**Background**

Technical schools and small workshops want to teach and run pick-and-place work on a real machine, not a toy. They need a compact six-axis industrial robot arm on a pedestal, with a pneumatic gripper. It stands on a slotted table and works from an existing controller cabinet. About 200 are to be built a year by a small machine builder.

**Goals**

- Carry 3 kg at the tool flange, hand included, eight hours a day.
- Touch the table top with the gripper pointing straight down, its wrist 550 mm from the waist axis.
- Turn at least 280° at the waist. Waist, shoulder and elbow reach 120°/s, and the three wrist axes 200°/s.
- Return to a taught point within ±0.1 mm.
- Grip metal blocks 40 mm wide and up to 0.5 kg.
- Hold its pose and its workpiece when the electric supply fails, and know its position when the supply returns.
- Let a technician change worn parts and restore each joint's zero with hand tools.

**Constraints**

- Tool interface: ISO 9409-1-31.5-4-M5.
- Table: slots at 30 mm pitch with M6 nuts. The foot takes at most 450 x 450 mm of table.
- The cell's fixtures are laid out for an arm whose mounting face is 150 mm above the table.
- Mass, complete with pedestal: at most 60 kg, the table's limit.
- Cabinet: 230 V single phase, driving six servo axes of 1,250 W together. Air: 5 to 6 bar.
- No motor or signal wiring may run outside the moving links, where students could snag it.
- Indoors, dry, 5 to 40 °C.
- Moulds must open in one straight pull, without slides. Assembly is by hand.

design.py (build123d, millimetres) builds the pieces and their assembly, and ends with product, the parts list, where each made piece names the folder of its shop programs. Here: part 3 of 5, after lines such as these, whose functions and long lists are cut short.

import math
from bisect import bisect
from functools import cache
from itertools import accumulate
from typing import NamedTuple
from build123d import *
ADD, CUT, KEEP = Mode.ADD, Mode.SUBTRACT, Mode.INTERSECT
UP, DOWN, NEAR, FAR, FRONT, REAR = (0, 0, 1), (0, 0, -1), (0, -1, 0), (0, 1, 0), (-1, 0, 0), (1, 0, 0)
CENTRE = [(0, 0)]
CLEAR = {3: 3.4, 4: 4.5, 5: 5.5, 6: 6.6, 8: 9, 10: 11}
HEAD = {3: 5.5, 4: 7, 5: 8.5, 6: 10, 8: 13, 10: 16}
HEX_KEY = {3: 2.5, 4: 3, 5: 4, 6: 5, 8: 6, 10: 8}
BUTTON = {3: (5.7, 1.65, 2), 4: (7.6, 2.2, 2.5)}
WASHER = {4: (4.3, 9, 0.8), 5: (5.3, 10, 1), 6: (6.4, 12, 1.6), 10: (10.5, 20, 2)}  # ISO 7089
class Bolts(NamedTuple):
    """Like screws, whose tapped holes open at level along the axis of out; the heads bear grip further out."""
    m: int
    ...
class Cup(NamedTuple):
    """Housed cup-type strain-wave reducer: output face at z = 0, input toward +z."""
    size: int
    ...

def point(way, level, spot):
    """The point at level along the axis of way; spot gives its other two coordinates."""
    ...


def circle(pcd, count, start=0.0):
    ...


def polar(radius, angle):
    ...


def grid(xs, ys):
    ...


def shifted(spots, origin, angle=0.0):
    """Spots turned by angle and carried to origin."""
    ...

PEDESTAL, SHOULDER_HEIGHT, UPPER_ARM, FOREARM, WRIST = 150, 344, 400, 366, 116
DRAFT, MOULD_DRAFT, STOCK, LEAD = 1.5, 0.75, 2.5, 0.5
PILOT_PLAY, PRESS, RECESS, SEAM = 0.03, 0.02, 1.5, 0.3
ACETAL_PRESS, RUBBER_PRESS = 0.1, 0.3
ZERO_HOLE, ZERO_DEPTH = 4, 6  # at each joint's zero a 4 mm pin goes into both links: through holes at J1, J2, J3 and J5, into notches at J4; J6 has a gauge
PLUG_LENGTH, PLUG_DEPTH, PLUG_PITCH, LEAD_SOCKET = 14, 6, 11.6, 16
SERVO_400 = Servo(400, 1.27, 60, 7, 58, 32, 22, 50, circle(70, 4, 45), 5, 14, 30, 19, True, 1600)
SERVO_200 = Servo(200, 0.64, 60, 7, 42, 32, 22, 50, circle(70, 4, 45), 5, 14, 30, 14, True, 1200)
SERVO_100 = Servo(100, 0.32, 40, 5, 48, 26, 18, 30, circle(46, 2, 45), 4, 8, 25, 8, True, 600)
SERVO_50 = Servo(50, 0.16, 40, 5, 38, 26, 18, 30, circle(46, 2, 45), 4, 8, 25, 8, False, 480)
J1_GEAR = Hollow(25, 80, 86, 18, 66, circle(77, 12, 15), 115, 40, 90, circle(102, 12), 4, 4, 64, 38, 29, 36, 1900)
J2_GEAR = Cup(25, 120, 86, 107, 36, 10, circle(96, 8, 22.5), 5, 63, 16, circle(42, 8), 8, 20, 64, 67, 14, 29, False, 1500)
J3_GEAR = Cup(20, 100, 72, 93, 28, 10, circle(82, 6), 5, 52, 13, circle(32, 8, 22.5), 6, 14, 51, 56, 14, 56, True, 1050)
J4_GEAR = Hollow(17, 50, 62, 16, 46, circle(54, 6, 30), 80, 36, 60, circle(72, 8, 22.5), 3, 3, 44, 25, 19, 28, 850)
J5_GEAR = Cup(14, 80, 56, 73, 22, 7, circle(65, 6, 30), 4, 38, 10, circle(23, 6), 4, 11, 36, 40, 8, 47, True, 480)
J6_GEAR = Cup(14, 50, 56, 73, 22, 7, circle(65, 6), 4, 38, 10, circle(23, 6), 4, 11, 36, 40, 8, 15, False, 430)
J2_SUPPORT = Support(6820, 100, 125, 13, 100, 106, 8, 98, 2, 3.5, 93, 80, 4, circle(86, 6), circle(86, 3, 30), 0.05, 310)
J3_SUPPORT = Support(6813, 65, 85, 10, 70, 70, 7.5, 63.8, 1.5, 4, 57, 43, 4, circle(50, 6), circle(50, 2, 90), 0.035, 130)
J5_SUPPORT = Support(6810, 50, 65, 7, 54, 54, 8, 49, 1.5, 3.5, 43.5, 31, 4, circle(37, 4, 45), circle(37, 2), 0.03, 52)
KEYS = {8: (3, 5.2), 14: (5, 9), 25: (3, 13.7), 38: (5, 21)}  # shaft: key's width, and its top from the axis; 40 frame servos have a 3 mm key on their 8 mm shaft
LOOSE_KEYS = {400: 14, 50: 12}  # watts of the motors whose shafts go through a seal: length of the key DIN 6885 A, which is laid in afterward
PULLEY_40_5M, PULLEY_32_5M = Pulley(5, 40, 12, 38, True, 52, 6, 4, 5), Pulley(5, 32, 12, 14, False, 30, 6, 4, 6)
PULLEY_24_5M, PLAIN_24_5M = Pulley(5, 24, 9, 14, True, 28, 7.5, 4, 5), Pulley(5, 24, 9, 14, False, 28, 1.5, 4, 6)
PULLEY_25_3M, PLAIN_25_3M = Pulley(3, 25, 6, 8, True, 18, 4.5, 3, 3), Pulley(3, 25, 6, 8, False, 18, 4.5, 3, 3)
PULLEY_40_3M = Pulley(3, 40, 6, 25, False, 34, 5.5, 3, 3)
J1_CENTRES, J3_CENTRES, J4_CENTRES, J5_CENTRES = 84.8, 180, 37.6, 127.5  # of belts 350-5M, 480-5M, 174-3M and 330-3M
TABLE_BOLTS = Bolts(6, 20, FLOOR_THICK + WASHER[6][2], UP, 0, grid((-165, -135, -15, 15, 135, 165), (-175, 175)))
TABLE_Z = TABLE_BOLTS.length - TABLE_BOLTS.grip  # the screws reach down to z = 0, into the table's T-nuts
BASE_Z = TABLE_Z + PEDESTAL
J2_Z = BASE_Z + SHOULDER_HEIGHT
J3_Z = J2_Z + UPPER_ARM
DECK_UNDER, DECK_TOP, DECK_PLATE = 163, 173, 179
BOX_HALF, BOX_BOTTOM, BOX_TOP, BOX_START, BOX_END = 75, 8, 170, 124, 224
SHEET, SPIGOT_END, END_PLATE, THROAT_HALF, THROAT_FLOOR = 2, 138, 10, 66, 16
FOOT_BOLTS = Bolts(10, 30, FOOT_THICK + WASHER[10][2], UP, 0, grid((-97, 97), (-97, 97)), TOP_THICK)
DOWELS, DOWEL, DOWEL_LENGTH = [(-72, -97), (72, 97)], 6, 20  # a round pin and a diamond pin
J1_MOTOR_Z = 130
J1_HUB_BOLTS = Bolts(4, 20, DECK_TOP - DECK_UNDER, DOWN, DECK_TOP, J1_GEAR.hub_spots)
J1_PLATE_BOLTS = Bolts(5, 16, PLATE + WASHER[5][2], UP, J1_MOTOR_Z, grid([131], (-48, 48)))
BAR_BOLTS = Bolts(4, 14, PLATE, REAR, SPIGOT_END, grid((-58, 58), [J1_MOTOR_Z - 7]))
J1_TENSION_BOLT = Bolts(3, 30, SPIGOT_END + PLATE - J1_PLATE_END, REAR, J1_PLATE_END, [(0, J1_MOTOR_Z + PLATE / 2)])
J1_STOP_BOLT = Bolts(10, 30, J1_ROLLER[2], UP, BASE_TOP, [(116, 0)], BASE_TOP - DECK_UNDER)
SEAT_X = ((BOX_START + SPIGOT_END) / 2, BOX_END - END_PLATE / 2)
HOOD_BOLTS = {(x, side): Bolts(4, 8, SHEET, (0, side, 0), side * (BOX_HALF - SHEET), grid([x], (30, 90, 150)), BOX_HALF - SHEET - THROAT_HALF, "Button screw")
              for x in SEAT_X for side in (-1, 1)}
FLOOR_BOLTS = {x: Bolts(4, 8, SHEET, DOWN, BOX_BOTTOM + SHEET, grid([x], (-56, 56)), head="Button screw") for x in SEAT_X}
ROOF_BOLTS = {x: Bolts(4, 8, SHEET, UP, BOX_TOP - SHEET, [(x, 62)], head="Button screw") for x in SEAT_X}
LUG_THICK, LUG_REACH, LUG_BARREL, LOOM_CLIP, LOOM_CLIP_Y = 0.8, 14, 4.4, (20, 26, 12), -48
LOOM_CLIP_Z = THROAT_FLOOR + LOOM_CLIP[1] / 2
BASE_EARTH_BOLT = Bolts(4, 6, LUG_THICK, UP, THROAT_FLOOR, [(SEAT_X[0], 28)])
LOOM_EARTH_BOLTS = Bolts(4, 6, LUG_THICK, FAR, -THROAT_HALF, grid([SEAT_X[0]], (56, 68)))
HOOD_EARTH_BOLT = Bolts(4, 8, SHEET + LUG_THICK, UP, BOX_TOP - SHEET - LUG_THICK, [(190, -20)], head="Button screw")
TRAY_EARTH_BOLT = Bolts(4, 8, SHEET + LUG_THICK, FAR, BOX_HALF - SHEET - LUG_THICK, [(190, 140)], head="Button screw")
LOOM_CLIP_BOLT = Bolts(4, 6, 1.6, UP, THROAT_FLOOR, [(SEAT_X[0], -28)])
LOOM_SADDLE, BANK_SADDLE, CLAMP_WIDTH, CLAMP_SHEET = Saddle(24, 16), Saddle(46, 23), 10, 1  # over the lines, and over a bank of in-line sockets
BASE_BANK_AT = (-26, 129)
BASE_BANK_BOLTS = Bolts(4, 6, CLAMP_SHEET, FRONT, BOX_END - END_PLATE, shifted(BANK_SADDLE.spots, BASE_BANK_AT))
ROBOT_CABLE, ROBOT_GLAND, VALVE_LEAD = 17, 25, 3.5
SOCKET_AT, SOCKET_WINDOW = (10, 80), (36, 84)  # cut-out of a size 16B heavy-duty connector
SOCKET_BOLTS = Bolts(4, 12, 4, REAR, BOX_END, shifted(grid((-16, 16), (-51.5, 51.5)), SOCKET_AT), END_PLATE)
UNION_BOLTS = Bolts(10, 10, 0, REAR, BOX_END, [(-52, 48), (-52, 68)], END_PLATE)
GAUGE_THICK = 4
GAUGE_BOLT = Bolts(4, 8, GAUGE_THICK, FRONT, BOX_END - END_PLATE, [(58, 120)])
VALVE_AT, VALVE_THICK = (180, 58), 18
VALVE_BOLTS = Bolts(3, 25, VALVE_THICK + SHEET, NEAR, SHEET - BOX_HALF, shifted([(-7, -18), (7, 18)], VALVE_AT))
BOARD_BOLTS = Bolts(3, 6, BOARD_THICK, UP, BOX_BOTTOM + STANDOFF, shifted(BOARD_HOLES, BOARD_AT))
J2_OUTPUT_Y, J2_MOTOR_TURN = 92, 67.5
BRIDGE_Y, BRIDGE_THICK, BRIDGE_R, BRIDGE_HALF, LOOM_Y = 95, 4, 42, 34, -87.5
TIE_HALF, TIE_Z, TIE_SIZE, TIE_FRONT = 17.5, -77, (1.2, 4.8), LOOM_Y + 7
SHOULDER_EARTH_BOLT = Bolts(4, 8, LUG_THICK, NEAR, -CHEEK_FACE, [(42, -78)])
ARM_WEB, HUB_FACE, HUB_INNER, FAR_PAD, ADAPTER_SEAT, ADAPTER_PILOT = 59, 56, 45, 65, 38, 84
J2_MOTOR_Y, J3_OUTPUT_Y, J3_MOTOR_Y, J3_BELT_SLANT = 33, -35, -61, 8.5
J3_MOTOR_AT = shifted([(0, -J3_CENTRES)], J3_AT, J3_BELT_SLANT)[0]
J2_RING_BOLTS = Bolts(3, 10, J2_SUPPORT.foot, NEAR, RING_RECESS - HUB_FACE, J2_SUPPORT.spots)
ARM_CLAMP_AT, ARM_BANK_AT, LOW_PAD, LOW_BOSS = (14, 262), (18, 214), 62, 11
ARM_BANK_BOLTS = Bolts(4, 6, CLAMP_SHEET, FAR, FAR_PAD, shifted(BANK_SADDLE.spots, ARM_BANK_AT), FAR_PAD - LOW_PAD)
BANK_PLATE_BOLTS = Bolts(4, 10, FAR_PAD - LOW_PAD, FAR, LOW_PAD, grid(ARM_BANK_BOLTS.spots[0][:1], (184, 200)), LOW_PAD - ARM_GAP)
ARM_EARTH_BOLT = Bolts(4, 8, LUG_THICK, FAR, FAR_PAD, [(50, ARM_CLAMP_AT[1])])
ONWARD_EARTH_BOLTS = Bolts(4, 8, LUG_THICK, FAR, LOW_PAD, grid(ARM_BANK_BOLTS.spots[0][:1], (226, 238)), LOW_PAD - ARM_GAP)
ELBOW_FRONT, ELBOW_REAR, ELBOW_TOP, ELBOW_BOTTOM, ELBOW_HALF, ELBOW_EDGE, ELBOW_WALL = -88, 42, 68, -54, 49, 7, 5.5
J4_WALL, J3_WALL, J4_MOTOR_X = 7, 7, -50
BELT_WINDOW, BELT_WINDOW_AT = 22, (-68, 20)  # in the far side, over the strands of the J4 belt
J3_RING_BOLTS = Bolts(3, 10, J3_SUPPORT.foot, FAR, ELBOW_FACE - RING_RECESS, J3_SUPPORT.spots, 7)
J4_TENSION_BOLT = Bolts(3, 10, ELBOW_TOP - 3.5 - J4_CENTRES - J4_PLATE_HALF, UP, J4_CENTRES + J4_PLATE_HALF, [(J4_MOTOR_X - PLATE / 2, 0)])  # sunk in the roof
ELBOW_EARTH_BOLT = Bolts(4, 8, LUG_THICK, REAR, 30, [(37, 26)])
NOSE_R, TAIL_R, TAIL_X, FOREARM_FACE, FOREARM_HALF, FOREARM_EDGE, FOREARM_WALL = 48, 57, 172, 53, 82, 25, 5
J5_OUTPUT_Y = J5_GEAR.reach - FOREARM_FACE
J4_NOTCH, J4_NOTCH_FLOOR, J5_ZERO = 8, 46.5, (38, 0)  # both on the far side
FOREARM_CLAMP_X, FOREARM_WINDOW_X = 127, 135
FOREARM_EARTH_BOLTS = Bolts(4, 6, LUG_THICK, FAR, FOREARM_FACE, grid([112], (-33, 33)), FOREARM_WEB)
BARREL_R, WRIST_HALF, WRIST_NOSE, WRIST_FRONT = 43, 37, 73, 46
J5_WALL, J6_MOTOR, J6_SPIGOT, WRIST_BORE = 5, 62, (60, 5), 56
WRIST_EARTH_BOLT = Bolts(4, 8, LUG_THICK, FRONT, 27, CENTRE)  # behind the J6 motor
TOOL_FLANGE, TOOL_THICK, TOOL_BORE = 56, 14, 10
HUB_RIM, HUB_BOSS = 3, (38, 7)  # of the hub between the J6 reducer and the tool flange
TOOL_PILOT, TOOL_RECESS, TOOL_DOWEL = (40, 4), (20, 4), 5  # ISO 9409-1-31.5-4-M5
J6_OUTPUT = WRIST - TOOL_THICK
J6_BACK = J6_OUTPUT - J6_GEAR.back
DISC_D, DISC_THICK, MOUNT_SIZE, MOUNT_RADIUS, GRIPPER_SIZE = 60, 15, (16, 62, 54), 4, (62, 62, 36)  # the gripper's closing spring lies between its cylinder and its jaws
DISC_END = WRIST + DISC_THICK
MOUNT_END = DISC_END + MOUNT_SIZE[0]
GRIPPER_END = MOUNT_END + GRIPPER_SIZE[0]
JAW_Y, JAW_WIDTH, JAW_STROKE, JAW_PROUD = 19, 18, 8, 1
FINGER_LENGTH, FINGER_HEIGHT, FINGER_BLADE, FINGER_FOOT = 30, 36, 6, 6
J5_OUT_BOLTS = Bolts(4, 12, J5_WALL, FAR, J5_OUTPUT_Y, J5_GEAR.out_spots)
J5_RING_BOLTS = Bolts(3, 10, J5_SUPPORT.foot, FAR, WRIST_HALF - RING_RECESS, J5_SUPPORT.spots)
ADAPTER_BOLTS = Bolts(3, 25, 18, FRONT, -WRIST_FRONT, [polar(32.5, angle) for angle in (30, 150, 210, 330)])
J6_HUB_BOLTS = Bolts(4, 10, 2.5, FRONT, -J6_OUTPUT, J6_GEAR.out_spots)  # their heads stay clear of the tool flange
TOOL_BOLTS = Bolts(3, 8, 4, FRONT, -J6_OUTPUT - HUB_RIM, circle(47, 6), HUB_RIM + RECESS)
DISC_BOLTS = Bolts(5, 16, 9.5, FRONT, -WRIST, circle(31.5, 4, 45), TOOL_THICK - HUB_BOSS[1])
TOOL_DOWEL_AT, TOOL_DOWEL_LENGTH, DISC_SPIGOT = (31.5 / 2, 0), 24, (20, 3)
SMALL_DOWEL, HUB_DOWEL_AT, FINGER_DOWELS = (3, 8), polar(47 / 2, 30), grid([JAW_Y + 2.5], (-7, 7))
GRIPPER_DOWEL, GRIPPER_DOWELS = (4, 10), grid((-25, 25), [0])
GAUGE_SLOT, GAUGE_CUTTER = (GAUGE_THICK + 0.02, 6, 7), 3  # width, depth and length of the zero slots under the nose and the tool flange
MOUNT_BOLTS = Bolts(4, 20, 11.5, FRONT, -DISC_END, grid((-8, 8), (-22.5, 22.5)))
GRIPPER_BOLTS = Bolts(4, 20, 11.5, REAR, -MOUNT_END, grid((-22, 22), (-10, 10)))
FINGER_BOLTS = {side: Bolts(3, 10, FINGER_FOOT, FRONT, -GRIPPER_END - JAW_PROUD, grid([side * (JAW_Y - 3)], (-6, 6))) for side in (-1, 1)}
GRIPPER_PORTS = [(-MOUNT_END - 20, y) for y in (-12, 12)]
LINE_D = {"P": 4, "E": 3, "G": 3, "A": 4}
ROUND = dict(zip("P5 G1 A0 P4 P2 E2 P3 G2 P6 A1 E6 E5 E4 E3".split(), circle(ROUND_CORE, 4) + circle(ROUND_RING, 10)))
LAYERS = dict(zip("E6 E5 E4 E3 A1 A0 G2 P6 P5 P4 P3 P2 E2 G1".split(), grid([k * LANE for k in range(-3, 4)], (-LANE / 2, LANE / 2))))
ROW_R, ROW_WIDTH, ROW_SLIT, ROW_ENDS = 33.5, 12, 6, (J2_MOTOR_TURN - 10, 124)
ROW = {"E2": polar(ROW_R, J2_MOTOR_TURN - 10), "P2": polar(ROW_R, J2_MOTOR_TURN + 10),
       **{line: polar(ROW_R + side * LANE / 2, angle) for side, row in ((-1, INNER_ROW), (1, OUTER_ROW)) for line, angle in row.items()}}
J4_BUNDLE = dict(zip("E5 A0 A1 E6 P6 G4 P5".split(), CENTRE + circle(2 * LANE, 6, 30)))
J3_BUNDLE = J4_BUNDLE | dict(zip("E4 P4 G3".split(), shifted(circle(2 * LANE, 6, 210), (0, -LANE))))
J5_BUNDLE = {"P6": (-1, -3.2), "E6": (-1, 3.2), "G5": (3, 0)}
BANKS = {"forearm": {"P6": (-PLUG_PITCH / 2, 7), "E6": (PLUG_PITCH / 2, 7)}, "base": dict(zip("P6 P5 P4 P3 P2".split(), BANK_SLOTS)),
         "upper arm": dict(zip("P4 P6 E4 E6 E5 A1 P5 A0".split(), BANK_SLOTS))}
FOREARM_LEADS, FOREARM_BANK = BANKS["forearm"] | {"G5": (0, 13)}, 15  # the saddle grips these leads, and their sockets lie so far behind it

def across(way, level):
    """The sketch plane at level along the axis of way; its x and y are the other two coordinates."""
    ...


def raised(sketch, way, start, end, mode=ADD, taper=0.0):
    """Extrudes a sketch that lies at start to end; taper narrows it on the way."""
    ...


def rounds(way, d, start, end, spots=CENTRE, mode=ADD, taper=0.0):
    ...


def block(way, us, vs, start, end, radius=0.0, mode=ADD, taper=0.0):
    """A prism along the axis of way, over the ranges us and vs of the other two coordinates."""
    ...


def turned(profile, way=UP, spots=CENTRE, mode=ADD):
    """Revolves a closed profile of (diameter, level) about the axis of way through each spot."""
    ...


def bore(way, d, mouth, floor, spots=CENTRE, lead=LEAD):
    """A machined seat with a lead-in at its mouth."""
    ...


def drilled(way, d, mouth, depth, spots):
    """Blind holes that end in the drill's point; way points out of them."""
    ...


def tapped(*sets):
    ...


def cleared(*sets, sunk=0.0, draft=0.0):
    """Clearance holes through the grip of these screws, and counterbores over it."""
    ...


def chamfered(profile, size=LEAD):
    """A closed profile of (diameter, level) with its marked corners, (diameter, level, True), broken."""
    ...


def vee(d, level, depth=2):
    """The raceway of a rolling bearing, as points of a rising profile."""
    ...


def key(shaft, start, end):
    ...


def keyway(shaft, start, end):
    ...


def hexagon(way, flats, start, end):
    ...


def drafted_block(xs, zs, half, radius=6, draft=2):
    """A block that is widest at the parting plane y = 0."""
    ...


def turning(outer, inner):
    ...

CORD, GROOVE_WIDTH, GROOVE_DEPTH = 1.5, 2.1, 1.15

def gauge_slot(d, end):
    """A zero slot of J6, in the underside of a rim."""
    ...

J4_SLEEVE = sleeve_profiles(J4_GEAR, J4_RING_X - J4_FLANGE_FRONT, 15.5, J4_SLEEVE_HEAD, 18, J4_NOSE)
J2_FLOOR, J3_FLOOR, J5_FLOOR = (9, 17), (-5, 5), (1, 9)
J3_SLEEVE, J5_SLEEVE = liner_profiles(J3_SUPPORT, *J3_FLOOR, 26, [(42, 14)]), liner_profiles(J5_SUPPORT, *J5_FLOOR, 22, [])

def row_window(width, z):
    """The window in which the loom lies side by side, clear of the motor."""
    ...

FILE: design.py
# Wrist

@cache
def wrist_skin():
    """The wrist body as cast, with its stock; it is parted at y = 0."""
    with BuildPart() as part:
        for side in (-1, 1):
            rounds(FAR, 2 * BARREL_R + 1, 0, side * (WRIST_HALF + 2), taper=DRAFT)
        rounds(REAR, WRIST_NOSE, -1, -WRIST_FRONT - 4)
        add(drafted_block((-WRIST_FRONT - 3, 60), (-60, 60), 45, draft=DRAFT), mode=KEEP)
        rounds(FAR, J5_GEAR.body - 3, -WRIST_HALF - 3, J5_OUTPUT_Y - 3.5, mode=CUT, taper=5)
    return part.part


@cache
def wrist_room():
    """The wrist body's core."""
    with BuildPart() as part:
        rounds(FAR, 2 * BARREL_R - 11, J5_OUTPUT_Y + J5_WALL + 1.5, J5_RING_BOLTS.level - 6)
        fillet(part.edges().filter_by(GeomType.CIRCLE), 4)
        rounds(REAR, 12, WRIST_EARTH_BOLT.level - 2, BARREL_R, mode=CUT)
        rounds(REAR, WRIST_BORE - 8, 0, -WRIST_FRONT - 25)
        rounds(FAR, J5_SUPPORT.opening - 4, 20, WRIST_HALF + 16, taper=2)
    return part.part


WRIST_BORE_END = -14


def make_wrist_body():
    with BuildPart() as part:
        add(wrist_skin())
        add(wrist_room(), mode=CUT)
        block(FAR, (-WRIST_FRONT, 60), (-60, 60), -WRIST_HALF, WRIST_HALF, mode=KEEP)
        rounds(FAR, J5_GEAR.body + 1, -WRIST_HALF, J5_OUTPUT_Y - RECESS, mode=CUT)
        bore(FAR, J5_GEAR.output + PILOT_PLAY, J5_OUTPUT_Y - RECESS, J5_OUTPUT_Y)
        bore(FAR, J5_SUPPORT.pilot, WRIST_HALF, J5_RING_BOLTS.level)
        bore(FAR, J5_SUPPORT.opening, J5_RING_BOLTS.level, J5_OUTPUT_Y + J5_WALL)
        bore(REAR, J6_SPIGOT[0], -WRIST_FRONT, J6_SPIGOT[1] + 0.5 - WRIST_FRONT)
        rounds(REAR, WRIST_BORE, -WRIST_FRONT, WRIST_BORE_END, mode=CUT)
        rounds(REAR, 18, WRIST_EARTH_BOLT.level - 3, WRIST_EARTH_BOLT.level, mode=CUT)
        cleared(J5_OUT_BOLTS)
        tapped(J5_RING_BOLTS, ADAPTER_BOLTS, WRIST_EARTH_BOLT)
        drilled(FAR, ZERO_HOLE, WRIST_HALF, ZERO_DEPTH, [J5_ZERO])
    return part.part


# Hub, tool flange and adapter disc: z runs along J6 from the wrist centre
FLANGE_BACK, FLANGE_FLOOR, FLANGE_SHOULDER = J6_OUTPUT + HUB_RIM, J6_OUTPUT + HUB_BOSS[1], WRIST - TOOL_PILOT[1]
J6_HUB_OUTER = [(TOOL_FLANGE, J6_OUTPUT - RECESS, True), (TOOL_FLANGE, FLANGE_BACK, True), (HUB_BOSS[0] - 0.02, FLANGE_BACK), (HUB_BOSS[0] - 0.02, FLANGE_FLOOR - 0.3, True)]
J6_HUB_INNER = [(J6_GEAR.output + 0.02, J6_OUTPUT - RECESS, True), (J6_GEAR.output + 0.02, J6_OUTPUT), (TOOL_BORE, J6_OUTPUT), (TOOL_BORE, FLANGE_FLOOR - 0.3, True)]

FLANGE_OUTER = [(TOOL_FLANGE, FLANGE_BACK, True), (TOOL_FLANGE, FLANGE_SHOULDER, True), (TOOL_PILOT[0] - 0.02, FLANGE_SHOULDER), (TOOL_PILOT[0] - 0.02, WRIST, True)]
FLANGE_INNER = [(HUB_BOSS[0], FLANGE_BACK, True), (HUB_BOSS[0], FLANGE_FLOOR), (TOOL_BORE, FLANGE_FLOOR), (TOOL_BORE, WRIST - TOOL_RECESS[1]),
                (TOOL_RECESS[0], WRIST - TOOL_RECESS[1]), (TOOL_RECESS[0], WRIST, True)]
DISC_OUTER = [(TOOL_RECESS[0] - PILOT_PLAY, WRIST - 3, True), (TOOL_RECESS[0] - PILOT_PLAY, WRIST), (DISC_D, WRIST, True), (DISC_D, DISC_END, True),
              (DISC_SPIGOT[0] - 0.02, DISC_END), (DISC_SPIGOT[0] - 0.02, DISC_END + DISC_SPIGOT[1], True)]
DISC_INNER = [(12, WRIST - 3, True), (12, DISC_END + DISC_SPIGOT[1], True)]


def along_j6(bolts):
    return bolts._replace(out=UP, level=-bolts.level)


def make_j6_hub():
    """Takes the reducer's six screws, which would cut into the face of the tool flange"""
    with BuildPart() as part:
        turning(J6_HUB_OUTER, J6_HUB_INNER)
        cleared(along_j6(J6_HUB_BOLTS), sunk=5)
        tapped(along_j6(TOOL_BOLTS))
        rounds(UP, SMALL_DOWEL[0] - PRESS, J6_OUTPUT - RECESS, FLANGE_BACK, [HUB_DOWEL_AT], CUT)
    return part.part


def make_tool_flange():
    with BuildPart() as part:
        turning(FLANGE_OUTER, FLANGE_INNER)
        cleared(along_j6(TOOL_BOLTS), sunk=3)
        rounds(UP, DISC_BOLTS.m, FLANGE_FLOOR, WRIST, DISC_BOLTS.spots, CUT)
        rounds(UP, TOOL_DOWEL + 0.01, FLANGE_FLOOR, WRIST, [TOOL_DOWEL_AT], CUT)  # H7
        rounds(UP, SMALL_DOWEL[0] + 0.02, FLANGE_BACK, FLANGE_SHOULDER, [HUB_DOWEL_AT], CUT)
        gauge_slot(TOOL_FLANGE, FLANGE_SHOULDER)
    return part.part


GAUGE_BACK, GAUGE_PLAY = (WRIST_NOSE / 2 + 2, WRIST_NOSE / 2 + 18), 0.5
GAUGE_HOLE = ((J6_BACK + FLANGE_BACK) / 2, sum(GAUGE_BACK) / 2)


def make_j6_zero_gauge():
    """Ground flat; it straddles the reducer, and its two tongues enter both slots only at zero. x runs along J6 and y out from it. It is kept in the rear box"""
    _, depth, length = GAUGE_SLOT
    corners = [(FLANGE_SHOULDER - GAUGE_PLAY, GAUGE_BACK[1]), (J6_BACK - length + GAUGE_PLAY, GAUGE_BACK[1])]
    for d, end in ((WRIST_NOSE, J6_BACK), (TOOL_FLANGE, FLANGE_SHOULDER)):
        left, right, tip = end - length + GAUGE_PLAY, end - GAUGE_PLAY, (d + GAUGE_CUTTER) / 2 - depth
        corners += [(left, GAUGE_BACK[0]), (left, tip), (right, tip), (right, GAUGE_BACK[0])]
    with BuildPart() as part:
        with BuildSketch():
            Polygon(*corners, align=None)
            with Locations(GAUGE_HOLE):
                Circle(CLEAR[5] / 2, mode=CUT)
        extrude(amount=GAUGE_THICK)
    return part.part


def make_adapter_disc():
    with BuildPart() as part:
        turning(DISC_OUTER, DISC_INNER)
        cleared(along_j6(DISC_BOLTS), sunk=7)
        rounds(UP, TOOL_DOWEL - PRESS, WRIST, DISC_END, [TOOL_DOWEL_AT], CUT)
        tapped(along_j6(MOUNT_BOLTS))
    return part.part


MOUNT_OUTLINE = tuple((-size / 2, size / 2) for size in MOUNT_SIZE[1:])


def make_gripper_mount():
    with BuildPart() as part:
        block(REAR, *MOUNT_OUTLINE, -DISC_END, -MOUNT_END, MOUNT_RADIUS)
        cleared(MOUNT_BOLTS, GRIPPER_BOLTS, sunk=5)
        bore(REAR, DISC_SPIGOT[0], -DISC_END, -DISC_END - DISC_SPIGOT[1] - 0.5)
        rounds(REAR, TOOL_DOWEL + 0.02, -DISC_END, -MOUNT_END, [TOOL_DOWEL_AT], CUT)
        rounds(REAR, GRIPPER_DOWEL[0] - PRESS, -DISC_END, -MOUNT_END, GRIPPER_DOWELS, CUT)
    return part.part


FINGER_ROOT, FINGER_OUTSIDE = -GRIPPER_END - JAW_PROUD, JAW_Y + JAW_WIDTH / 2 + 2


def make_finger():
    """The far finger, in the wrist's coordinates."""
    heights = (-FINGER_HEIGHT / 2, FINGER_HEIGHT / 2)
    with BuildPart() as part:
        block(REAR, (JAW_Y - JAW_WIDTH / 2, FINGER_OUTSIDE), heights, FINGER_ROOT, FINGER_ROOT - FINGER_FOOT)
        block(REAR, (FINGER_OUTSIDE - FINGER_BLADE, FINGER_OUTSIDE), heights, FINGER_ROOT, FINGER_ROOT - FINGER_LENGTH)
        cleared(FINGER_BOLTS[1])
        rounds(REAR, SMALL_DOWEL[0] - PRESS, FINGER_ROOT, FINGER_ROOT - FINGER_FOOT, FINGER_DOWELS, CUT)
    return part.part


# Bought: motors

def servo_stator(motor):
    half, drum = motor.frame / 2, 0.5 * motor.frame
    with BuildPart() as part:
        with BuildSketch():
            Rectangle(motor.frame, motor.frame)
            Circle(motor.frame * 0.655, mode=KEEP)
        extrude(amount=-motor.stator)
        rounds(UP, motor.pilot, 0, 2.5)
        rounds(UP, HEAD[motor.m] + 1, -motor.flange, -motor.stator, circle(2 * math.hypot(*motor.spots[0]), 4, 45), CUT)
        rounds(UP, CLEAR[motor.m], 0, -motor.flange, motor.spots, CUT)
        rounds(UP, drum + 1, -8, 6 - motor.stator, mode=CUT)
        rounds(UP, motor.shaft + 0.06, 3, -motor.stator, mode=CUT)
    return part.part


def shaft_key(motor):
    """In the motor's coordinates; it lies wholly beyond the adapter that holds the seal."""
    (width, top), length = KEYS[motor.shaft], LOOSE_KEYS[motor.watts]
    with BuildPart() as part:
        with BuildSketch(across(REAR, top - width)):
            with Locations((0, motor.shaft_length - 1 - length / 2)):
                SlotOverall(length, width, 90)
        extrude(amount=width)
    return part.part


def servo_rotor(motor):
    """Shaft with its key or keyway, magnet drum, brake disc and encoder disc."""
    drum, brake, tail = 0.5 * motor.frame, -motor.stator - 4, -motor.stator - motor.brake
    with BuildPart() as part:
        rounds(UP, motor.shaft, tail - 8, motor.shaft_length)
        chamfer(part.edges().sort_by(Axis.Z)[-1], LEAD)
        rounds(UP, drum, -8.05, 6.05 - motor.stator)
        rounds(UP, 0.7 * motor.frame, brake, brake - 3)
        rounds(UP, 0.55 * motor.frame, tail - 6, tail - 8)
        if motor.watts in LOOSE_KEYS:
            add(shaft_key(motor), mode=CUT)
        else:
            key(motor.shaft, 10, motor.shaft_length - 1)
        tapped(shaft_bolt(motor))
    return part.part


def shaft_bolt(motor):
    """The screw that draws a wave generator onto the shaft."""
    return Bolts(*{14: (5, 10), 8: (3, 8)}[motor.shaft], 2, UP, motor.shaft_length, CENTRE)


# The power plug is square and the encoder's round, so that neither enters the other's socket
NOSE_FLAT, PLUG_PLAY, TONGUE, BARB = 3.2, 0.05, 0.6, 0.4
POWER_BODY, POWER_NOSE = (8.4, 10), [(-NOSE_FLAT, -4), (NOSE_FLAT, -4), (NOSE_FLAT, 2.4), (1.6, 4), (-NOSE_FLAT, 4)]
ENCODER_BODY, ENCODER_NOSE = 9, 7.5


def plug_nose(k, place, play=0.0, mode=ADD):
    """The keyed nose that goes into a socket, with the barb of its latch: k is 0 for power and brake, 1 for the encoder."""
    with BuildPart(mode=Mode.PRIVATE) as nose:
        with BuildSketch():
            if k:
                Circle(ENCODER_NOSE / 2)
                with Locations((-NOSE_FLAT, 0)):
                    Rectangle(1, ENCODER_NOSE, align=(Align.MAX, Align.CENTER), mode=CUT)
            else:
                Polygon(*POWER_NOSE, align=None)
            if play:
                offset(amount=play, kind=Kind.INTERSECTION)
        extrude(amount=PLUG_DEPTH + play)
        with BuildSketch(Plane.XZ):
            root, crest = -NOSE_FLAT - play, PLUG_DEPTH - 1.5
            Polygon((root, crest - BARB / 2), (root, PLUG_DEPTH), (root - BARB, crest), align=None)
        extrude(amount=1.5 + play, both=True)
    add(place * nose.part, mode=mode)


def plug_body(k, start, end):
    if k:
        rounds(UP, ENCODER_BODY, start, end)
    else:
        block(UP, *[(-size / 2, size / 2) for size in POWER_BODY], start, end, 1)


def servo_brake(motor):
    """Brake housing, with the sockets or with the outlet of the leads; z = 0 is the stator's back."""
    proud, half = (10.5, 12) if motor.plugged else (7, 7.5)
    with BuildPart() as part:
        rounds(UP, motor.drum, 0, -motor.brake)
        block(UP, (motor.drum / 2 - 5, motor.drum / 2 + proud), (-half, half), -1, -motor.outlet, 1)
        rounds(UP, 0.7 * motor.frame + 2, -3.5, -7.5, mode=CUT)
        rounds(UP, motor.shaft + 1, 0, -motor.brake, mode=CUT)
        for k, (x, y, _) in enumerate(motor.plugs * motor.plugged):
            plug_nose(k, Pos(x, y, -motor.outlet), PLUG_PLAY, CUT)
    return part.part


def servo_encoder(motor):
    """z = 0 is the brake's back."""
    with BuildPart() as part:
        rounds(UP, {60: 46, 40: 36}[motor.frame], 0, -motor.encoder)
        fillet(part.edges().sort_by(Axis.Z)[0], 3)
        rounds(UP, 0.55 * motor.frame + 3, 0, -11, mode=CUT)
    return part.part


def lead_plug(k):
    """The slit frees the tongue of its latch."""
    with BuildPart() as part:
        plug_body(k, 0, -PLUG_LENGTH)
        plug_nose(k, Pos())
        block(UP, (TONGUE - NOSE_FLAT, 2 * TONGUE - NOSE_FLAT), (-5, 5), 0, PLUG_DEPTH, mode=CUT)
    return part.part


def lead_socket(k):
    """In line."""
    with BuildPart() as part:
        plug_body(k, 0, LEAD_SOCKET)
        plug_nose(k, Pos(), PLUG_PLAY, CUT)
    return part.part


# Bought: strain-wave reducers, with crossed-roller bearing and lip seals; teeth left off

def cup_housing(gear):
    """Circular spline, outer race and, where a belt drives it, the cover with the input bearings."""
    race, middle = gear.output + 0.1, gear.bearing / 2 + 1
    end = [(gear.pilot, gear.back + 3.5), (gear.shaft + 0.06, gear.back + 3.5), (gear.shaft + 0.06, gear.back - 0.5), (gear.flexspline + 0.2, gear.back - 0.5)]
    if not gear.belted:
        end = [(gear.pilot, gear.back + 1.8), (gear.flexspline + 0.2, gear.back + 1.8)]
    with BuildPart() as part:
        turned([(race, 2), (gear.body - 1, 2), (gear.body, 2.5), (gear.body, gear.reach), (gear.flange, gear.reach), (gear.flange, gear.back), (gear.pilot, gear.back), *end,
                (gear.flexspline + 0.2, gear.reach - 2), (gear.flexspline + 5, gear.reach - 2), (gear.flexspline + 5, gear.bearing), (race, gear.bearing),
                *vee(race, middle)[::-1]])
        rounds(UP, CLEAR[gear.m], gear.reach, gear.back, gear.spots, CUT)
    return part.part


def cup_flexspline(gear):
    """Output flange, inner race and the flexspline's cup."""
    floor, rim = gear.bearing + 0.5, gear.back - 1
    with BuildPart() as part:
        turned([(gear.bore, 0), (gear.output - 0.6, 0), (gear.output, 0.3), *vee(gear.output, gear.bearing / 2 + 1), (gear.output, floor), (gear.flexspline, floor),
                (gear.flexspline, rim), (gear.flexspline - 1.4, rim), (gear.flexspline - 1.4, floor + 1), (gear.bore, floor + 1)])
        rounds(UP, gear.out_m, 0, gear.bearing, gear.out_spots, CUT)
    return part.part


PULLEY_SEAT, HOLLOW_COLLAR = 14, -13  # each reducer's pulley stops on a collar: so far from the end of a solid input shaft, and at this level on a hollow one


def cup_wave_generator(gear):
    """With an input shaft, or with a keyed bore for the motor's."""
    front, back = gear.reach - 1, gear.back - 1.5
    with BuildPart() as part:
        rounds(UP, gear.flexspline - 1.6, front, back)
        if gear.belted:
            rounds(UP, gear.shaft, gear.bearing + 3, gear.shaft_end)
            rounds(UP, gear.shaft + 6, back, gear.back - 0.55)
            rounds(UP, gear.shaft + 4, gear.back + 3.55, gear.shaft_end - PULLEY_SEAT)
            key(gear.shaft, gear.shaft_end - PULLEY_SEAT + 0.2, gear.shaft_end - 1)
        else:
            rounds(UP, gear.shaft + 7, gear.shaft_end - 2, gear.back)
            bore(UP, gear.shaft + 0.02, gear.back, gear.shaft_end)
            keyway(gear.shaft, gear.shaft_end, gear.back)
            rounds(UP, CLEAR[{14: 5, 8: 3}[gear.shaft]], 0, gear.back, mode=CUT)
    return part.part


def hollow_hub(gear):
    """Circular spline and inner race."""
    top, middle = gear.length - 6, (gear.hub_length + gear.length - 6) / 2
    with BuildPart() as part:
        turned([(gear.shaft + 0.06, -gear.spigot), (gear.hub_pilot - 1, -gear.spigot), (gear.hub_pilot, 0.5 - gear.spigot), (gear.hub_pilot, 0), (gear.hub, 0),
                *vee(gear.hub, middle), (gear.hub, top), (gear.flexspline + 0.2, top), (gear.flexspline + 0.2, 3), (gear.shaft + 0.06, 3)])
        rounds(UP, 4, 0, 13, gear.hub_spots, CUT)
    return part.part


def hollow_ring(gear):
    """Hat-shaped flexspline and outer race."""
    brim, middle, race = gear.length - 5.5, (gear.hub_length + gear.length - 6) / 2, gear.hub + 0.1
    with BuildPart() as part:
        turned([(race, gear.hub_length), (gear.ring, gear.hub_length), (gear.ring, gear.length), (gear.ring_pilot, gear.length), (gear.ring_pilot, gear.length + gear.spigot),
                (gear.shaft + 0.06, gear.length + gear.spigot), (gear.shaft + 0.06, gear.length - 2), (gear.flexspline - 1.4, gear.length - 2), (gear.flexspline - 1.4, 5),
                (gear.flexspline, 5), (gear.flexspline, brim), (race, brim), *vee(race, middle)[::-1]])
        rounds(UP, CLEAR[gear.ring_m], 0, gear.length, gear.ring_spots, CUT)
    return part.part


def hollow_wave_generator(gear):
    with BuildPart() as part:
        rounds(UP, gear.shaft, -gear.shaft_end, gear.length + gear.spigot - 1)
        rounds(UP, gear.shaft + 5, 3.05, gear.length - 2.05)
        rounds(UP, gear.flexspline - 1.6, 6, 15)
        rounds(UP, gear.shaft + 4, HOLLOW_COLLAR, -gear.spigot - 0.5)
        key(gear.shaft, 1 - gear.shaft_end, HOLLOW_COLLAR - 0.2)
        rounds(UP, gear.bore, -gear.shaft_end, gear.length + gear.spigot, mode=CUT)
    return part.part


# Bought: bearings, seals and small parts

def bearing_ring(support, outer):
    middle = (support.bore + support.outside) / 2 - 1
    race, seat = (middle + 0.08, support.outside) if outer else (middle, support.bore)
    with BuildPart() as part:
        turned(chamfered([(seat, 0, True), (race, 0), *vee(race, support.width / 2, 1.5), (race, support.width), (seat, support.width, True)], 0.3))
    return part.part


def circlip(support):
    """Light snap ring for a shallow groove; it bears no load, and only keeps the bearing from walking out."""
    with BuildPart() as part:
        with BuildSketch():
            Circle(support.groove / 2 + 1.6 * support.clip)
            Circle(support.groove / 2, mode=CUT)
            with Locations((support.groove / 2, 0)):
                Rectangle(20, 4, mode=CUT)
        extrude(amount=support.clip)
    return part.part


def tube(inside, outside, length):
    with BuildPart() as part:
        rounds(UP, outside, 0, length)
        rounds(UP, inside, 0, length, mode=CUT)
    return part.part


def shaft_seal(shaft, outside, width):
    with BuildPart() as part:
        turned([(shaft + 2, 0), (outside, 0), (outside, width), (outside - 2, width), (outside - 2, 1.5), (shaft + 3, 1.5), (shaft + 2.4, width - 1), (shaft, width - 1.5)])
    return part.part


def o_ring(inside):
    with BuildPart() as part:
        Torus((inside + CORD) / 2, CORD / 2)
    return part.part


def dowel(d, length):
    with BuildPart() as part:
        rounds(UP, d, 0, length)
        chamfer(part.edges().filter_by(GeomType.CIRCLE), 0.1 * d)
    return part.part


@cache
def screw(head, m, length):
    """ISO 4762 socket cap screw, or ISO 7380 button head."""
    tip = min(0.12 * m, 0.6)
    d, height, socket = BUTTON[m] if head == "Button screw" else (HEAD[m], m, HEX_KEY[m])
    crown = [(d, 0.15 * height), (0.85 * d, 0.55 * height), (0.45 * d, height)] if head == "Button screw" else [(d, 0.9 * m), (d - 0.2 * m, m)]
    with BuildPart() as part:
        turned([(0, -length), (m - 2 * tip, -length), (m, tip - length), (m, 0), (d, 0), *crown, (0, height)])
        with BuildSketch(Plane.XY.offset(height)):
            RegularPolygon(socket / 2, 6, major_radius=False)
        extrude(amount=-0.55 * height, mode=CUT)
    return part.part


def set_screw(m, length):
    with BuildPart() as part:
        turned([(0, -length), (0.76 * m, -length), (m, 0.12 * m - length), (m, 0), (0, 0)])
        with BuildSketch():
            RegularPolygon(m / 4, 6, major_radius=False)
        extrude(amount=-0.5 * m, mode=CUT)
    return part.part


def nut(m):
    flats, height = {3: (5.5, 2.4), 4: (7, 3.2)}[m]
    with BuildPart() as part:
        hexagon(UP, flats, 0, height)
        rounds(UP, m, 0, height, mode=CUT)
    return part.part


def make_diamond_pin():
    """Relieved along x, toward the round pin, so that their pitch need not match that of the base's holes."""
    with BuildPart() as part:
        add(dowel(DOWEL, DOWEL_LENGTH))
        for side in (-1, 1):
            with BuildSketch(Plane.XY.offset(DOWEL_LENGTH / 2)):
                Polygon(*[(side * x, y) for x, y in ((2, 0), (0.4, -DOWEL * 0.6), (DOWEL, 0), (0.4, DOWEL * 0.6))][::side], align=None)
            extrude(amount=DOWEL_LENGTH, mode=CUT)
    return part.part


def make_belt_plug():
    """Shuts the window through which the J4 belt is guided onto its pulley and plucked; z = 0 is the elbow's side."""
    d = BELT_WINDOW + ACETAL_PRESS
    with BuildPart() as part:
        turned(chamfered([(0, 1.2), (d + 3, 1.2), (d + 3, 0), (d, 0), (d, -ELBOW_WALL, True), (d - 3, -ELBOW_WALL), (d - 3, 0), (0, 0)]))
    return part.part


def make_cable_tie():
    """Round the loom's wrap and through the bridge, in the shoulder's coordinates."""
    thick, wide = TIE_SIZE
    back, front = -BRIDGE_Y - BRIDGE_THICK, TIE_FRONT
    with BuildPart() as part:
        block(UP, (-TIE_HALF - thick / 2, TIE_HALF + thick / 2), (back - thick, front + thick), TIE_Z - wide / 2, TIE_Z + wide / 2, 2)
        block(UP, (thick / 2 - TIE_HALF, TIE_HALF - thick / 2), (back, front), TIE_Z - wide / 2, TIE_Z + wide / 2, 0.8, CUT)
        block(UP, (TIE_HALF, TIE_HALF + 5), (front - 5, front), TIE_Z - 3.5, TIE_Z + 3.5, 1)
    return part.part


def grease_cap(gear):
    """Shuts the output bore once the shaft's screw is in, and the piece on the output holds it there; its steel insert is left off"""
    d = gear.bore + RUBBER_PRESS
    with BuildPart() as part:
        turned(chamfered([(0, 0.2), (d, 0.2), (d, 4.2, True), (d - 2, 4.2), (d - 2, 1.2), (0, 1.2)]))
    return part.part


def make_earth_lug():
    """Its barrel points along x."""
    with BuildPart() as part:
        rounds(UP, 8, 0, LUG_THICK)
        block(UP, (0, 8), (-1.5, 1.5), 0, LUG_THICK)
        rounds(REAR, LUG_BARREL, 6, LUG_REACH, [(0, LUG_BARREL / 2 + 0.2)])
        rounds(UP, WASHER[4][0], 0, LUG_THICK, mode=CUT)
    return part.part


def make_loom_clip():
    """In the base's coordinates."""
    (inside, outside, width), (x, y), centre = LOOM_CLIP, LOOM_CLIP_BOLT.spots[0], [(LOOM_CLIP_Y, LOOM_CLIP_Z)]
    with BuildPart() as part:
        rounds(REAR, outside, x - width / 2, x + width / 2, centre)
        block(UP, (x - 4.5, x + 4.5), (LOOM_CLIP_Y + 1, y + 4.5), THROAT_FLOOR, THROAT_FLOOR + LOOM_CLIP_BOLT.grip)
        rounds(REAR, inside, x - width / 2, x + width / 2, centre, CUT)
        cleared(LOOM_CLIP_BOLT)
    return part.part


# Foam tape is wound between and round the lines at every grip; it is drawn as it is squeezed, by a third
WRAP_ENDS = -CLAMP_WIDTH / 2, CLAMP_WIDTH / 2


def line_beds(way, ends, spots):
    for line, spot in spots.items():
        rounds(way, LINE_D[line[0]], *ends, [spot], CUT)


def socket_beds(ends, slots):
    high, wide = POWER_BODY
    for line, (x, z) in slots.items():
        if line[0] == "P":
            block(FAR, (x - wide / 2, x + wide / 2), (z - high / 2, z + high / 2), *ends, 1, CUT)
        else:
            rounds(FAR, ENCODER_BODY, *ends, [(x, z)], CUT)


def saddle_foam(spec, floor=0, ends=WRAP_ENDS):
    block(FAR, (-spec.inside / 2, spec.inside / 2), (floor, spec.height), *ends, 1.5)


def make_base_wrap():
    """In the clip, in the base's coordinates."""
    (inside, _, width), centre = LOOM_CLIP, (LOOM_CLIP_Y, LOOM_CLIP_Z)
    ends = SEAT_X[0] - width / 2, SEAT_X[0] + width / 2
    with BuildPart() as part:
        rounds(REAR, inside + RUBBER_PRESS, *ends, [centre])
        line_beds(REAR, ends, dict(zip(ROUND, shifted(ROUND.values(), centre))))
    return part.part


def make_shoulder_wrap():
    """Under the tie, in the shoulder's coordinates."""
    half, ends = TIE_HALF - TIE_SIZE[0] / 2, [TIE_Z + end for end in WRAP_ENDS]
    with BuildPart() as part:
        block(UP, (-half, half), (-BRIDGE_Y, TIE_FRONT), *ends, 1)
        line_beds(UP, ends, dict(zip(LAYERS, shifted(LAYERS.values(), (0, LOOM_Y)))))
    return part.part


def make_arm_wrap():
    places = {line: (CLAMP_AT[0].inverse() * Pos(through_j3(line)[0][1])).position for line in J3_BUNDLE}
    with BuildPart() as part:
        saddle_foam(LOOM_SADDLE, ARM_WEB - FAR_PAD)
        line_beds(FAR, WRAP_ENDS, {line: (place.X, place.Z) for line, place in places.items()})
    return part.part


def make_forearm_wrap():
    """Round the leads of J6 and the wrist's earth, and on round the sockets behind the saddle."""
    ends = WRAP_ENDS[0], FOREARM_BANK + WRAP_ENDS[1]
    with BuildPart() as part:
        saddle_foam(LOOM_SADDLE, ends=ends)
        line_beds(FAR, ends, FOREARM_LEADS)
        socket_beds((FOREARM_BANK - LEAD_SOCKET / 2, ends[1]), BANKS["forearm"])
    return part.part


def bank_wrap(body):
    with BuildPart() as part:
        saddle_foam(BANK_SADDLE)
        socket_beds(WRAP_ENDS, BANKS[body])
    return part.part


def sleeve_wrap(d, ends, spots):
    """Grips the loom in a sleeve of that bore, so that no twist reaches the plugs behind it."""
    with BuildPart() as part:
        rounds(UP, d + RUBBER_PRESS, *ends)
        line_beds(UP, ends, spots)
    return part.part


def make_j2_wrap():
    with BuildPart() as part:
        raised(row_window(ROW_WIDTH + RUBBER_PRESS, J2_FLOOR[0]), UP, *J2_FLOOR)
        line_beds(UP, J2_FLOOR, ROW)
    return part.part


def make_j3_wrap():
    return sleeve_wrap(J3_SLEEVE[1][0][0], (J3_FLOOR[0] + 1, J3_FLOOR[1]), {line: (x, -z) for line, (x, z) in J3_BUNDLE.items()})


def make_j4_wrap():
    (d, start), (_, end, _) = J4_SLEEVE[1][-2:]
    return sleeve_wrap(d, (start, end - LEAD), {line: (-x, -z) for line, (x, z) in J4_BUNDLE.items()})


def make_j5_wrap():
    return sleeve_wrap(J5_SLEEVE[1][0][0], (J5_FLOOR[0] + 1, J5_FLOOR[1]), {line: (x, -z) for line, (x, z) in J5_BUNDLE.items()})


# Bought: connector, valve, fittings and gripper

def make_socket():
    """Bulkhead housing 16B with its insert and two latches; z = 0 is the panel, y is its length."""
    with BuildPart() as part:
        block(UP, (-21.5, 21.5), (-57, 57), 0, SOCKET_BOLTS.grip, 4)
        block(UP, (-21.5, 21.5), (-46.5, 46.5), 0, 34, 5)
        block(UP, (-17, 17), (-39, 39), -22, 42, 5)
        for y in (-1, 1):
            block(REAR, (y * 22, y * 40), (12, 33), -24, 24, 5)
        rounds(UP, CLEAR[4], 0, 4, shifted(SOCKET_BOLTS.spots, (-SOCKET_AT[0], -SOCKET_AT[1])), CUT)
    return part.part


def make_plug():
    """Hood 16B with its insert and the thread of its gland, in the socket's coordinates."""
    with BuildPart() as part:
        with BuildSketch(across(REAR, -21.5)) as side:
            Polygon((-46.5, 34), (46.5, 34), (46.5, 84), (22, 120), (-38, 120), (-46.5, 100), align=None)
            fillet(side.vertices().sort_by(Axis.Y)[2:], 10)
        extrude(amount=43)
        fillet([e for e in part.edges() if abs(abs(e.center().X) - 21.5) < 0.01 and e.center().Z > 35], 4)
        block(UP, (-17, 17), (-39, 39), 34, 42, 5, CUT)
        rounds(REAR, 7, -25, 25, grid((-31, 31), [48]))
        rounds(UP, ROBOT_GLAND, 120, 111, mode=CUT)
        rounds(UP, ROBOT_CABLE + 2, 120, 50, mode=CUT)
    return part.part


def gland(m, flats, length, cable_d):
    """Drawn tight on its cable."""
    with BuildPart() as part:
        turned([(0, -8), (m, -8), (m, 0.25 * length), (1.4 * m, 0.25 * length), (1.4 * m, 0.75 * length), (m, length), (0, length)])
        hexagon(UP, flats, 0, 3.5)
        rounds(UP, cable_d, -8, length, mode=CUT)
    return part.part


def make_valve_body():
    """5/2 valve with push-in fittings, from the middle of its back: supply to the front, both outlets to the rear."""
    with BuildPart() as part:
        block(FAR, (-13.5, 13.5), (-22, 24), 0, -VALVE_THICK, 2)
        rounds(REAR, 12, -13.5, -32, [(-9, 8)])
        rounds(REAR, 8, -13.5, -24, [(-9, -12)])
        rounds(REAR, 10, 13.5, 29, grid([-9], (-10, 10)))
        # Without power the supply is open to the upper outlet, which closes the jaws, and the lower one to the exhaust; the spool is left off
        rounds(REAR, 6.1, -32, -20, [(-9, 8)], CUT)
        rounds(REAR, 4, -32, 3, grid([-9], (8, -12)), CUT)
        rounds(REAR, 4.1, -3, 29, grid([-9], (-10, 10)), CUT)
        rounds(FAR, CLEAR[3], 0, -VALVE_THICK, shifted(VALVE_BOLTS.spots, (-VALVE_AT[0], -VALVE_AT[1])), CUT)
    return part.part


def make_valve_coil():
    with BuildPart() as part:
        block(FAR, (-11, 11), (24, 66), -0.5, -VALVE_THICK - 2, 2)
        rounds(UP, 13, 66, 72, [(0, -10)])
        block(FAR, (11, 39), (42, 68), -1, -VALVE_THICK - 1, 3)
    return part.part


def make_bulkhead_union():
    """Push-in for 4 mm tube at both ends, M10; z = 0 is the panel."""
    with BuildPart() as part:
        rounds(UP, UNION_BOLTS.m, -END_PLATE, 14)
        rounds(UP, 8, -END_PLATE - 8, 17)
        hexagon(UP, 13, 0, 5)
        rounds(UP, 4.1, -END_PLATE - 8, 17, mode=CUT)
    return part.part


def make_air_union():
    """Straight push-in union for 4 mm tube; it takes the room of an encoder's socket and plug."""
    with BuildPart() as part:
        turning([(ENCODER_BODY, -PLUG_LENGTH, True), (ENCODER_BODY, LEAD_SOCKET, True)], [(4.1, -PLUG_LENGTH), (4.1, LEAD_SOCKET)])
    return part.part


def air_elbow(m, length, height):
    """Swivel elbow for 4 mm tube; its mouth points to -x."""
    with BuildPart() as part:
        rounds(UP, m, -length, 0)
        hexagon(UP, m + 3, 0, 4)
        rounds(UP, 9, 4, height + 5)
        rounds(REAR, 9, 0, -13, [(0, height)])
        if m < 10:
            rounds(UP, 6, height + 5, height + 15)  # knob of the speed controller
        rounds(REAR, 4.1, 0, -13, [(0, height)], CUT)
        rounds(UP, min(4.1, m - 2.5), -length, height, mode=CUT)
    return part.part


def jaw_section(y, play):
    """The T of a jaw's guide."""
    with BuildSketch(across(FAR, y)) as plan:
        with Locations((-GRIPPER_END + 9, 0)):
            Rectangle(6 + play, 26 + play)
        with Locations((-GRIPPER_END + 3.5 - JAW_PROUD / 2, 0)):
            Rectangle(7 + JAW_PROUD, 20 + play)
    return plan.sketch


def make_gripper_body():
    """In the wrist's coordinates."""
    length, width, height = GRIPPER_SIZE
    inner, outer = JAW_Y - JAW_WIDTH / 2 - JAW_STROKE, JAW_Y + JAW_WIDTH / 2
    with BuildPart() as part:
        block(REAR, (-width / 2, width / 2), (-height / 2, height / 2), -MOUNT_END, -GRIPPER_END, 2)
        for side in (-1, 1):
            raised(jaw_section(side * inner, 0.06), FAR, side * inner, side * outer, CUT)
            rounds(FAR, 5.6, side * width / 2, side * (width / 2 - 1.5), GRIPPER_SCREWS, CUT)
            rounds(FAR, 3, side * width / 2, side * (width / 2 - 10), GRIPPER_SCREWS, CUT)
        rounds(REAR, 4, -MOUNT_END, -MOUNT_END - 11, GRIPPER_BOLTS.spots, CUT)
        with BuildSketch(across(REAR, -MOUNT_END)):
            with Locations(GRIPPER_DOWELS[0]):
                Circle(GRIPPER_DOWEL[0] / 2 + 0.01)
            with Locations(GRIPPER_DOWELS[1]):
                SlotCenterToCenter(1, GRIPPER_DOWEL[0] + 0.02)
        extrude(amount=-GRIPPER_DOWEL[1] / 2 - 0.5, mode=CUT)
        rounds(UP, 5, height / 2, height / 2 - 7, GRIPPER_PORTS, CUT)
    return part.part


GRIPPER_SCREWS = grid((-MOUNT_END - 13, -MOUNT_END - 25), (-10, 10))
END_CAP_BOLTS = {side: Bolts(3, 6, 0, (0, side, 0), side * (GRIPPER_SIZE[1] / 2 - 1.5), GRIPPER_SCREWS) for side in (-1, 1)}


def make_gripper_jaw():
    """The far jaw, open."""
    with BuildPart() as part:
        raised(jaw_section(JAW_Y - JAW_WIDTH / 2, 0), FAR, JAW_Y - JAW_WIDTH / 2, JAW_Y + JAW_WIDTH / 2)
        rounds(REAR, 3, FINGER_ROOT, FINGER_ROOT + 8, FINGER_BOLTS[1].spots, CUT)
        rounds(REAR, SMALL_DOWEL[0] + 0.02, FINGER_ROOT, FINGER_ROOT + SMALL_DOWEL[1] / 2 + 0.5, FINGER_DOWELS, CUT)
    return part.part


# Places

def at(origin, z_dir=UP, x_dir=None):
    return Location(Plane(origin, x_dir or (FAR if z_dir[0] else REAR), z_dir))


FLIP = Rot(180, 0, 0)
ON_FLOOR, ON_BASE, ON_J2, ON_J3, ON_WRIST = Pos(0, 0, TABLE_Z), Pos(0, 0, BASE_Z), Pos(0, 0, J2_Z), Pos(0, 0, J3_Z), Pos(-FOREARM, 0, J3_Z)
ALONG_J6 = ON_WRIST * at((0, 0, 0), FRONT)
J3_SLANT = tuple(point(FAR, 0, polar(1, J3_BELT_SLANT)))
MOTORS = {1: SERVO_400, 2: SERVO_400, 3: SERVO_200, 4: SERVO_100, 5: SERVO_100, 6: SERVO_50}
GEARS = {1: J1_GEAR, 2: J2_GEAR, 3: J3_GEAR, 4: J4_GEAR, 5: J5_GEAR, 6: J6_GEAR}
J1_PLATE_AT, J2_TURN = ON_BASE * Pos(J1_CENTRES, 0, J1_MOTOR_Z), tuple(point(FAR, 0, polar(1, J2_MOTOR_TURN)))

MOTOR_AT = {1: J1_PLATE_AT * Rot(0, 0, 90), 2: ON_J2 * at((0, J2_MOTOR_Y, 0), FAR, J2_TURN),
            3: ON_J2 * at(point(FAR, J3_MOTOR_Y, J3_MOTOR_AT), NEAR, J3_SLANT), 4: ON_J3 * at((J4_MOTOR_X, 0, J4_CENTRES), FRONT, DOWN),
            5: ON_WRIST * at((J5_CENTRES, -FOREARM_FACE, 0), NEAR), 6: ALONG_J6 * Pos(0, 0, J6_MOTOR)}
GEAR_AT = {1: ON_BASE * at((0, 0, DECK_TOP)), 2: ON_J2 * at((0, J2_OUTPUT_Y, 0), NEAR, J2_TURN), 3: ON_J3 * at((0, J3_OUTPUT_Y, 0), NEAR),
           4: ON_J3 * at((ELBOW_FRONT, 0, 0), FRONT), 5: ON_WRIST * at((0, J5_OUTPUT_Y, 0), NEAR), 6: ALONG_J6 * Pos(0, 0, J6_OUTPUT) * FLIP}
BRAKE_AT = {n: MOTOR_AT[n] * Pos(0, 0, -motor.stator) for n, motor in MOTORS.items()}
ENCODER_AT = {n: BRAKE_AT[n] * Pos(0, 0, -motor.brake) for n, motor in MOTORS.items()}
OUTLET_AT = {n: [MOTOR_AT[n] * Pos(spot) for spot in motor.plugs] for n, motor in MOTORS.items()}
PLUGGED = [n for n, motor in MOTORS.items() if motor.plugged]  # J6 has loose leads of the loom's wire, which end at the forearm's bank
CUPS = [n for n, gear in GEARS.items() if isinstance(gear, Cup)]
SUPPORTS = {2: J2_SUPPORT, 3: J3_SUPPORT, 5: J5_SUPPORT}
RING_AT = {2: ON_J2 * at((0, J2_RING_BOLTS.level, 0), NEAR), 3: ON_J3 * at((0, J3_RING_BOLTS.level, 0), FAR), 5: ON_WRIST * at((0, J5_RING_BOLTS.level, 0), FAR)}
BEARING_AT = {n: RING_AT[n] * Pos(0, 0, support.collar_length) for n, support in SUPPORTS.items()}
CLIP_AT = {n: RING_AT[n] * Pos(0, 0, support.groove_levels[0]) for n, support in SUPPORTS.items()}

# Belt stages: the reducer's pulley stops on its collar, and the motor's is set flush with the end of its shaft, which puts the two in line
STAGES = {1: (PULLEY_40_5M, PULLEY_32_5M, J1_CENTRES), 3: (PLAIN_24_5M, PULLEY_24_5M, J3_CENTRES),
          4: (PULLEY_40_3M, PULLEY_25_3M, J4_CENTRES), 5: (PLAIN_25_3M, PULLEY_25_3M, J5_CENTRES)}


def pulley_place(n, spec, end):
    """It reaches up to end. Those of J1 have their hubs on top, so that the belt runs 6 mm under the heads of the hub's screws."""
    return Pos(0, 0, end - spec.hub_length - spec.half) * FLIP if n == 1 else Pos(0, 0, end - spec.half)


DRIVEN_AT = {n: GEAR_AT[n] * pulley_place(n, driven, GEARS[n].shaft_end if n in CUPS else HOLLOW_COLLAR) for n, (driven, _, _) in STAGES.items()}
DRIVER_AT = {n: MOTOR_AT[n] * pulley_place(n, driver, MOTORS[n].shaft_length) for n, (_, driver, _) in STAGES.items()}
BELT_AT = {n: at(DRIVEN_AT[n].position, tuple(Plane(DRIVEN_AT[n]).z_dir), tuple(DRIVER_AT[n].position - DRIVEN_AT[n].position)) for n in STAGES}

SOCKET_PLACE = ON_BASE * at(point(REAR, BOX_END, SOCKET_AT), REAR)
VALVE_PLACE = ON_BASE * Pos(point(FAR, -BOX_HALF, VALVE_AT))
CLAMP_AT = [ON_J2 * at(point(FAR, FAR_PAD, ARM_CLAMP_AT), FAR), ON_WRIST * at((FOREARM_CLAMP_X, FOREARM_FACE, 0), FAR, UP)]
BANK_AT = {"forearm": CLAMP_AT[1] * Pos(0, FOREARM_BANK, 0), "base": ON_BASE * at(point(REAR, BASE_BANK_BOLTS.level, BASE_BANK_AT), FRONT),
           "upper arm": ON_J2 * at(point(FAR, FAR_PAD, ARM_BANK_AT), FAR)}
IN_LINE_AT = {kind: {(body, line): BANK_AT[body] * at((x, LEAD_SOCKET / 2, z), NEAR, DOWN) for body, slots in BANKS.items() for line, (x, z) in slots.items() if line[0] == kind}
              for kind in "PEA"}
# Each earth wire between links has a lug and a screw of its own at both ends. A lug lies on a bare seat, under its screw's head or, on a sheet, under the nut
LUG_AT = {(body, line): frame * at(spot, bolts.out, barrel) for body, lines, bolts, frame, barrel in [
    ("base", "G0", BASE_EARTH_BOLT, ON_BASE, FAR), ("base", "G1 G2", LOOM_EARTH_BOLTS, ON_BASE, REAR), ("shoulder", "G1", SHOULDER_EARTH_BOLT, ON_J2, UP),
    ("upper arm", "G2", ARM_EARTH_BOLT, ON_J2, DOWN), ("upper arm", "G4 G3", ONWARD_EARTH_BOLTS, ON_J2, REAR), ("elbow", "G3", ELBOW_EARTH_BOLT, ON_J3, DOWN),
    ("forearm", "G4 G5", FOREARM_EARTH_BOLTS, ON_WRIST, REAR), ("wrist", "G5", WRIST_EARTH_BOLT, ON_WRIST, FAR)] for line, spot in zip(lines.split(), bolts.points)}
LUG_AT |= {("base", sheet): ON_BASE * at(bolts.points[0] + Vector(bolts.out) * LUG_THICK, bolts.out, FRONT) * FLIP for sheet, bolts in (("hood", HOOD_EARTH_BOLT), ("tray", TRAY_EARTH_BOLT))}
LUG_COPIES = {seat: f"Earth lug-{k}" for k, seat in enumerate(LUG_AT, 1)}


def mouths(bolts, frame, lift=0.0):
    """A place over each hole of these screws, z pointing out."""
    return [frame * at(p + Vector(bolts.out) * lift, bolts.out) for p in bolts.points]


def set_screw_place(spec, place):
    return place * at((KEYS[spec.bore][1] + spec.set_length, 0, spec.set_level), REAR)


LINKS = ["base", "shoulder", "upper arm", "elbow", "forearm", "wrist", "flange"]
CARRIER = {1: "base", 2: "upper arm", 3: "upper arm", 4: "elbow", 5: "forearm", 6: "wrist"}

# Every set of screws, with its frame and its body
FASTENED = {
    "table": (TABLE_BOLTS, ON_FLOOR, "base"), "foot": (FOOT_BOLTS, ON_BASE, "base"),
    "J1 hub": (J1_HUB_BOLTS, ON_BASE, "base"), "J1 plate": (J1_PLATE_BOLTS, ON_BASE, "base"), "J1 stop": (J1_STOP_BOLT, ON_BASE, "base"),
    "bar": (BAR_BOLTS, ON_BASE, "base"), "J1 tension": (J1_TENSION_BOLT, ON_BASE, "base"), "J4 tension": (J4_TENSION_BOLT, ON_J3, "elbow"),
    "hood earth": (HOOD_EARTH_BOLT, ON_BASE, "base"), "tray earth": (TRAY_EARTH_BOLT, ON_BASE, "base"), "arm earth": (ARM_EARTH_BOLT, ON_J2, "upper arm"),
    "elbow earth": (ELBOW_EARTH_BOLT, ON_J3, "elbow"), "forearm earth": (FOREARM_EARTH_BOLTS, ON_WRIST, "forearm"), "wrist earth": (WRIST_EARTH_BOLT, ON_WRIST, "wrist"),
    "loom earth": (LOOM_EARTH_BOLTS, ON_BASE, "base"), "onward earth": (ONWARD_EARTH_BOLTS, ON_J2, "upper arm"), "gauge": (GAUGE_BOLT, ON_BASE, "base"),
    "base bank": (BASE_BANK_BOLTS, ON_BASE, "base"), "arm bank": (ARM_BANK_BOLTS, ON_J2, "upper arm"), "bank plate": (BANK_PLATE_BOLTS, ON_J2, "upper arm"),
    **{f"hood {k}": (bolts, ON_BASE, "base") for k, bolts in enumerate(HOOD_BOLTS.values())},
    **{f"floor {k}": (bolts, ON_BASE, "base") for k, bolts in enumerate(FLOOR_BOLTS.values())},
    **{f"roof {k}": (bolts, ON_BASE, "base") for k, bolts in enumerate(ROOF_BOLTS.values())},
    "socket": (SOCKET_BOLTS, ON_BASE, "base"), "valve": (VALVE_BOLTS, ON_BASE, "base"), "board": (BOARD_BOLTS, ON_BASE, "base"),
    "base earth": (BASE_EARTH_BOLT, ON_BASE, "base"), "loom clip": (LOOM_CLIP_BOLT, ON_BASE, "base"), "shoulder earth": (SHOULDER_EARTH_BOLT, ON_J2, "shoulder"),
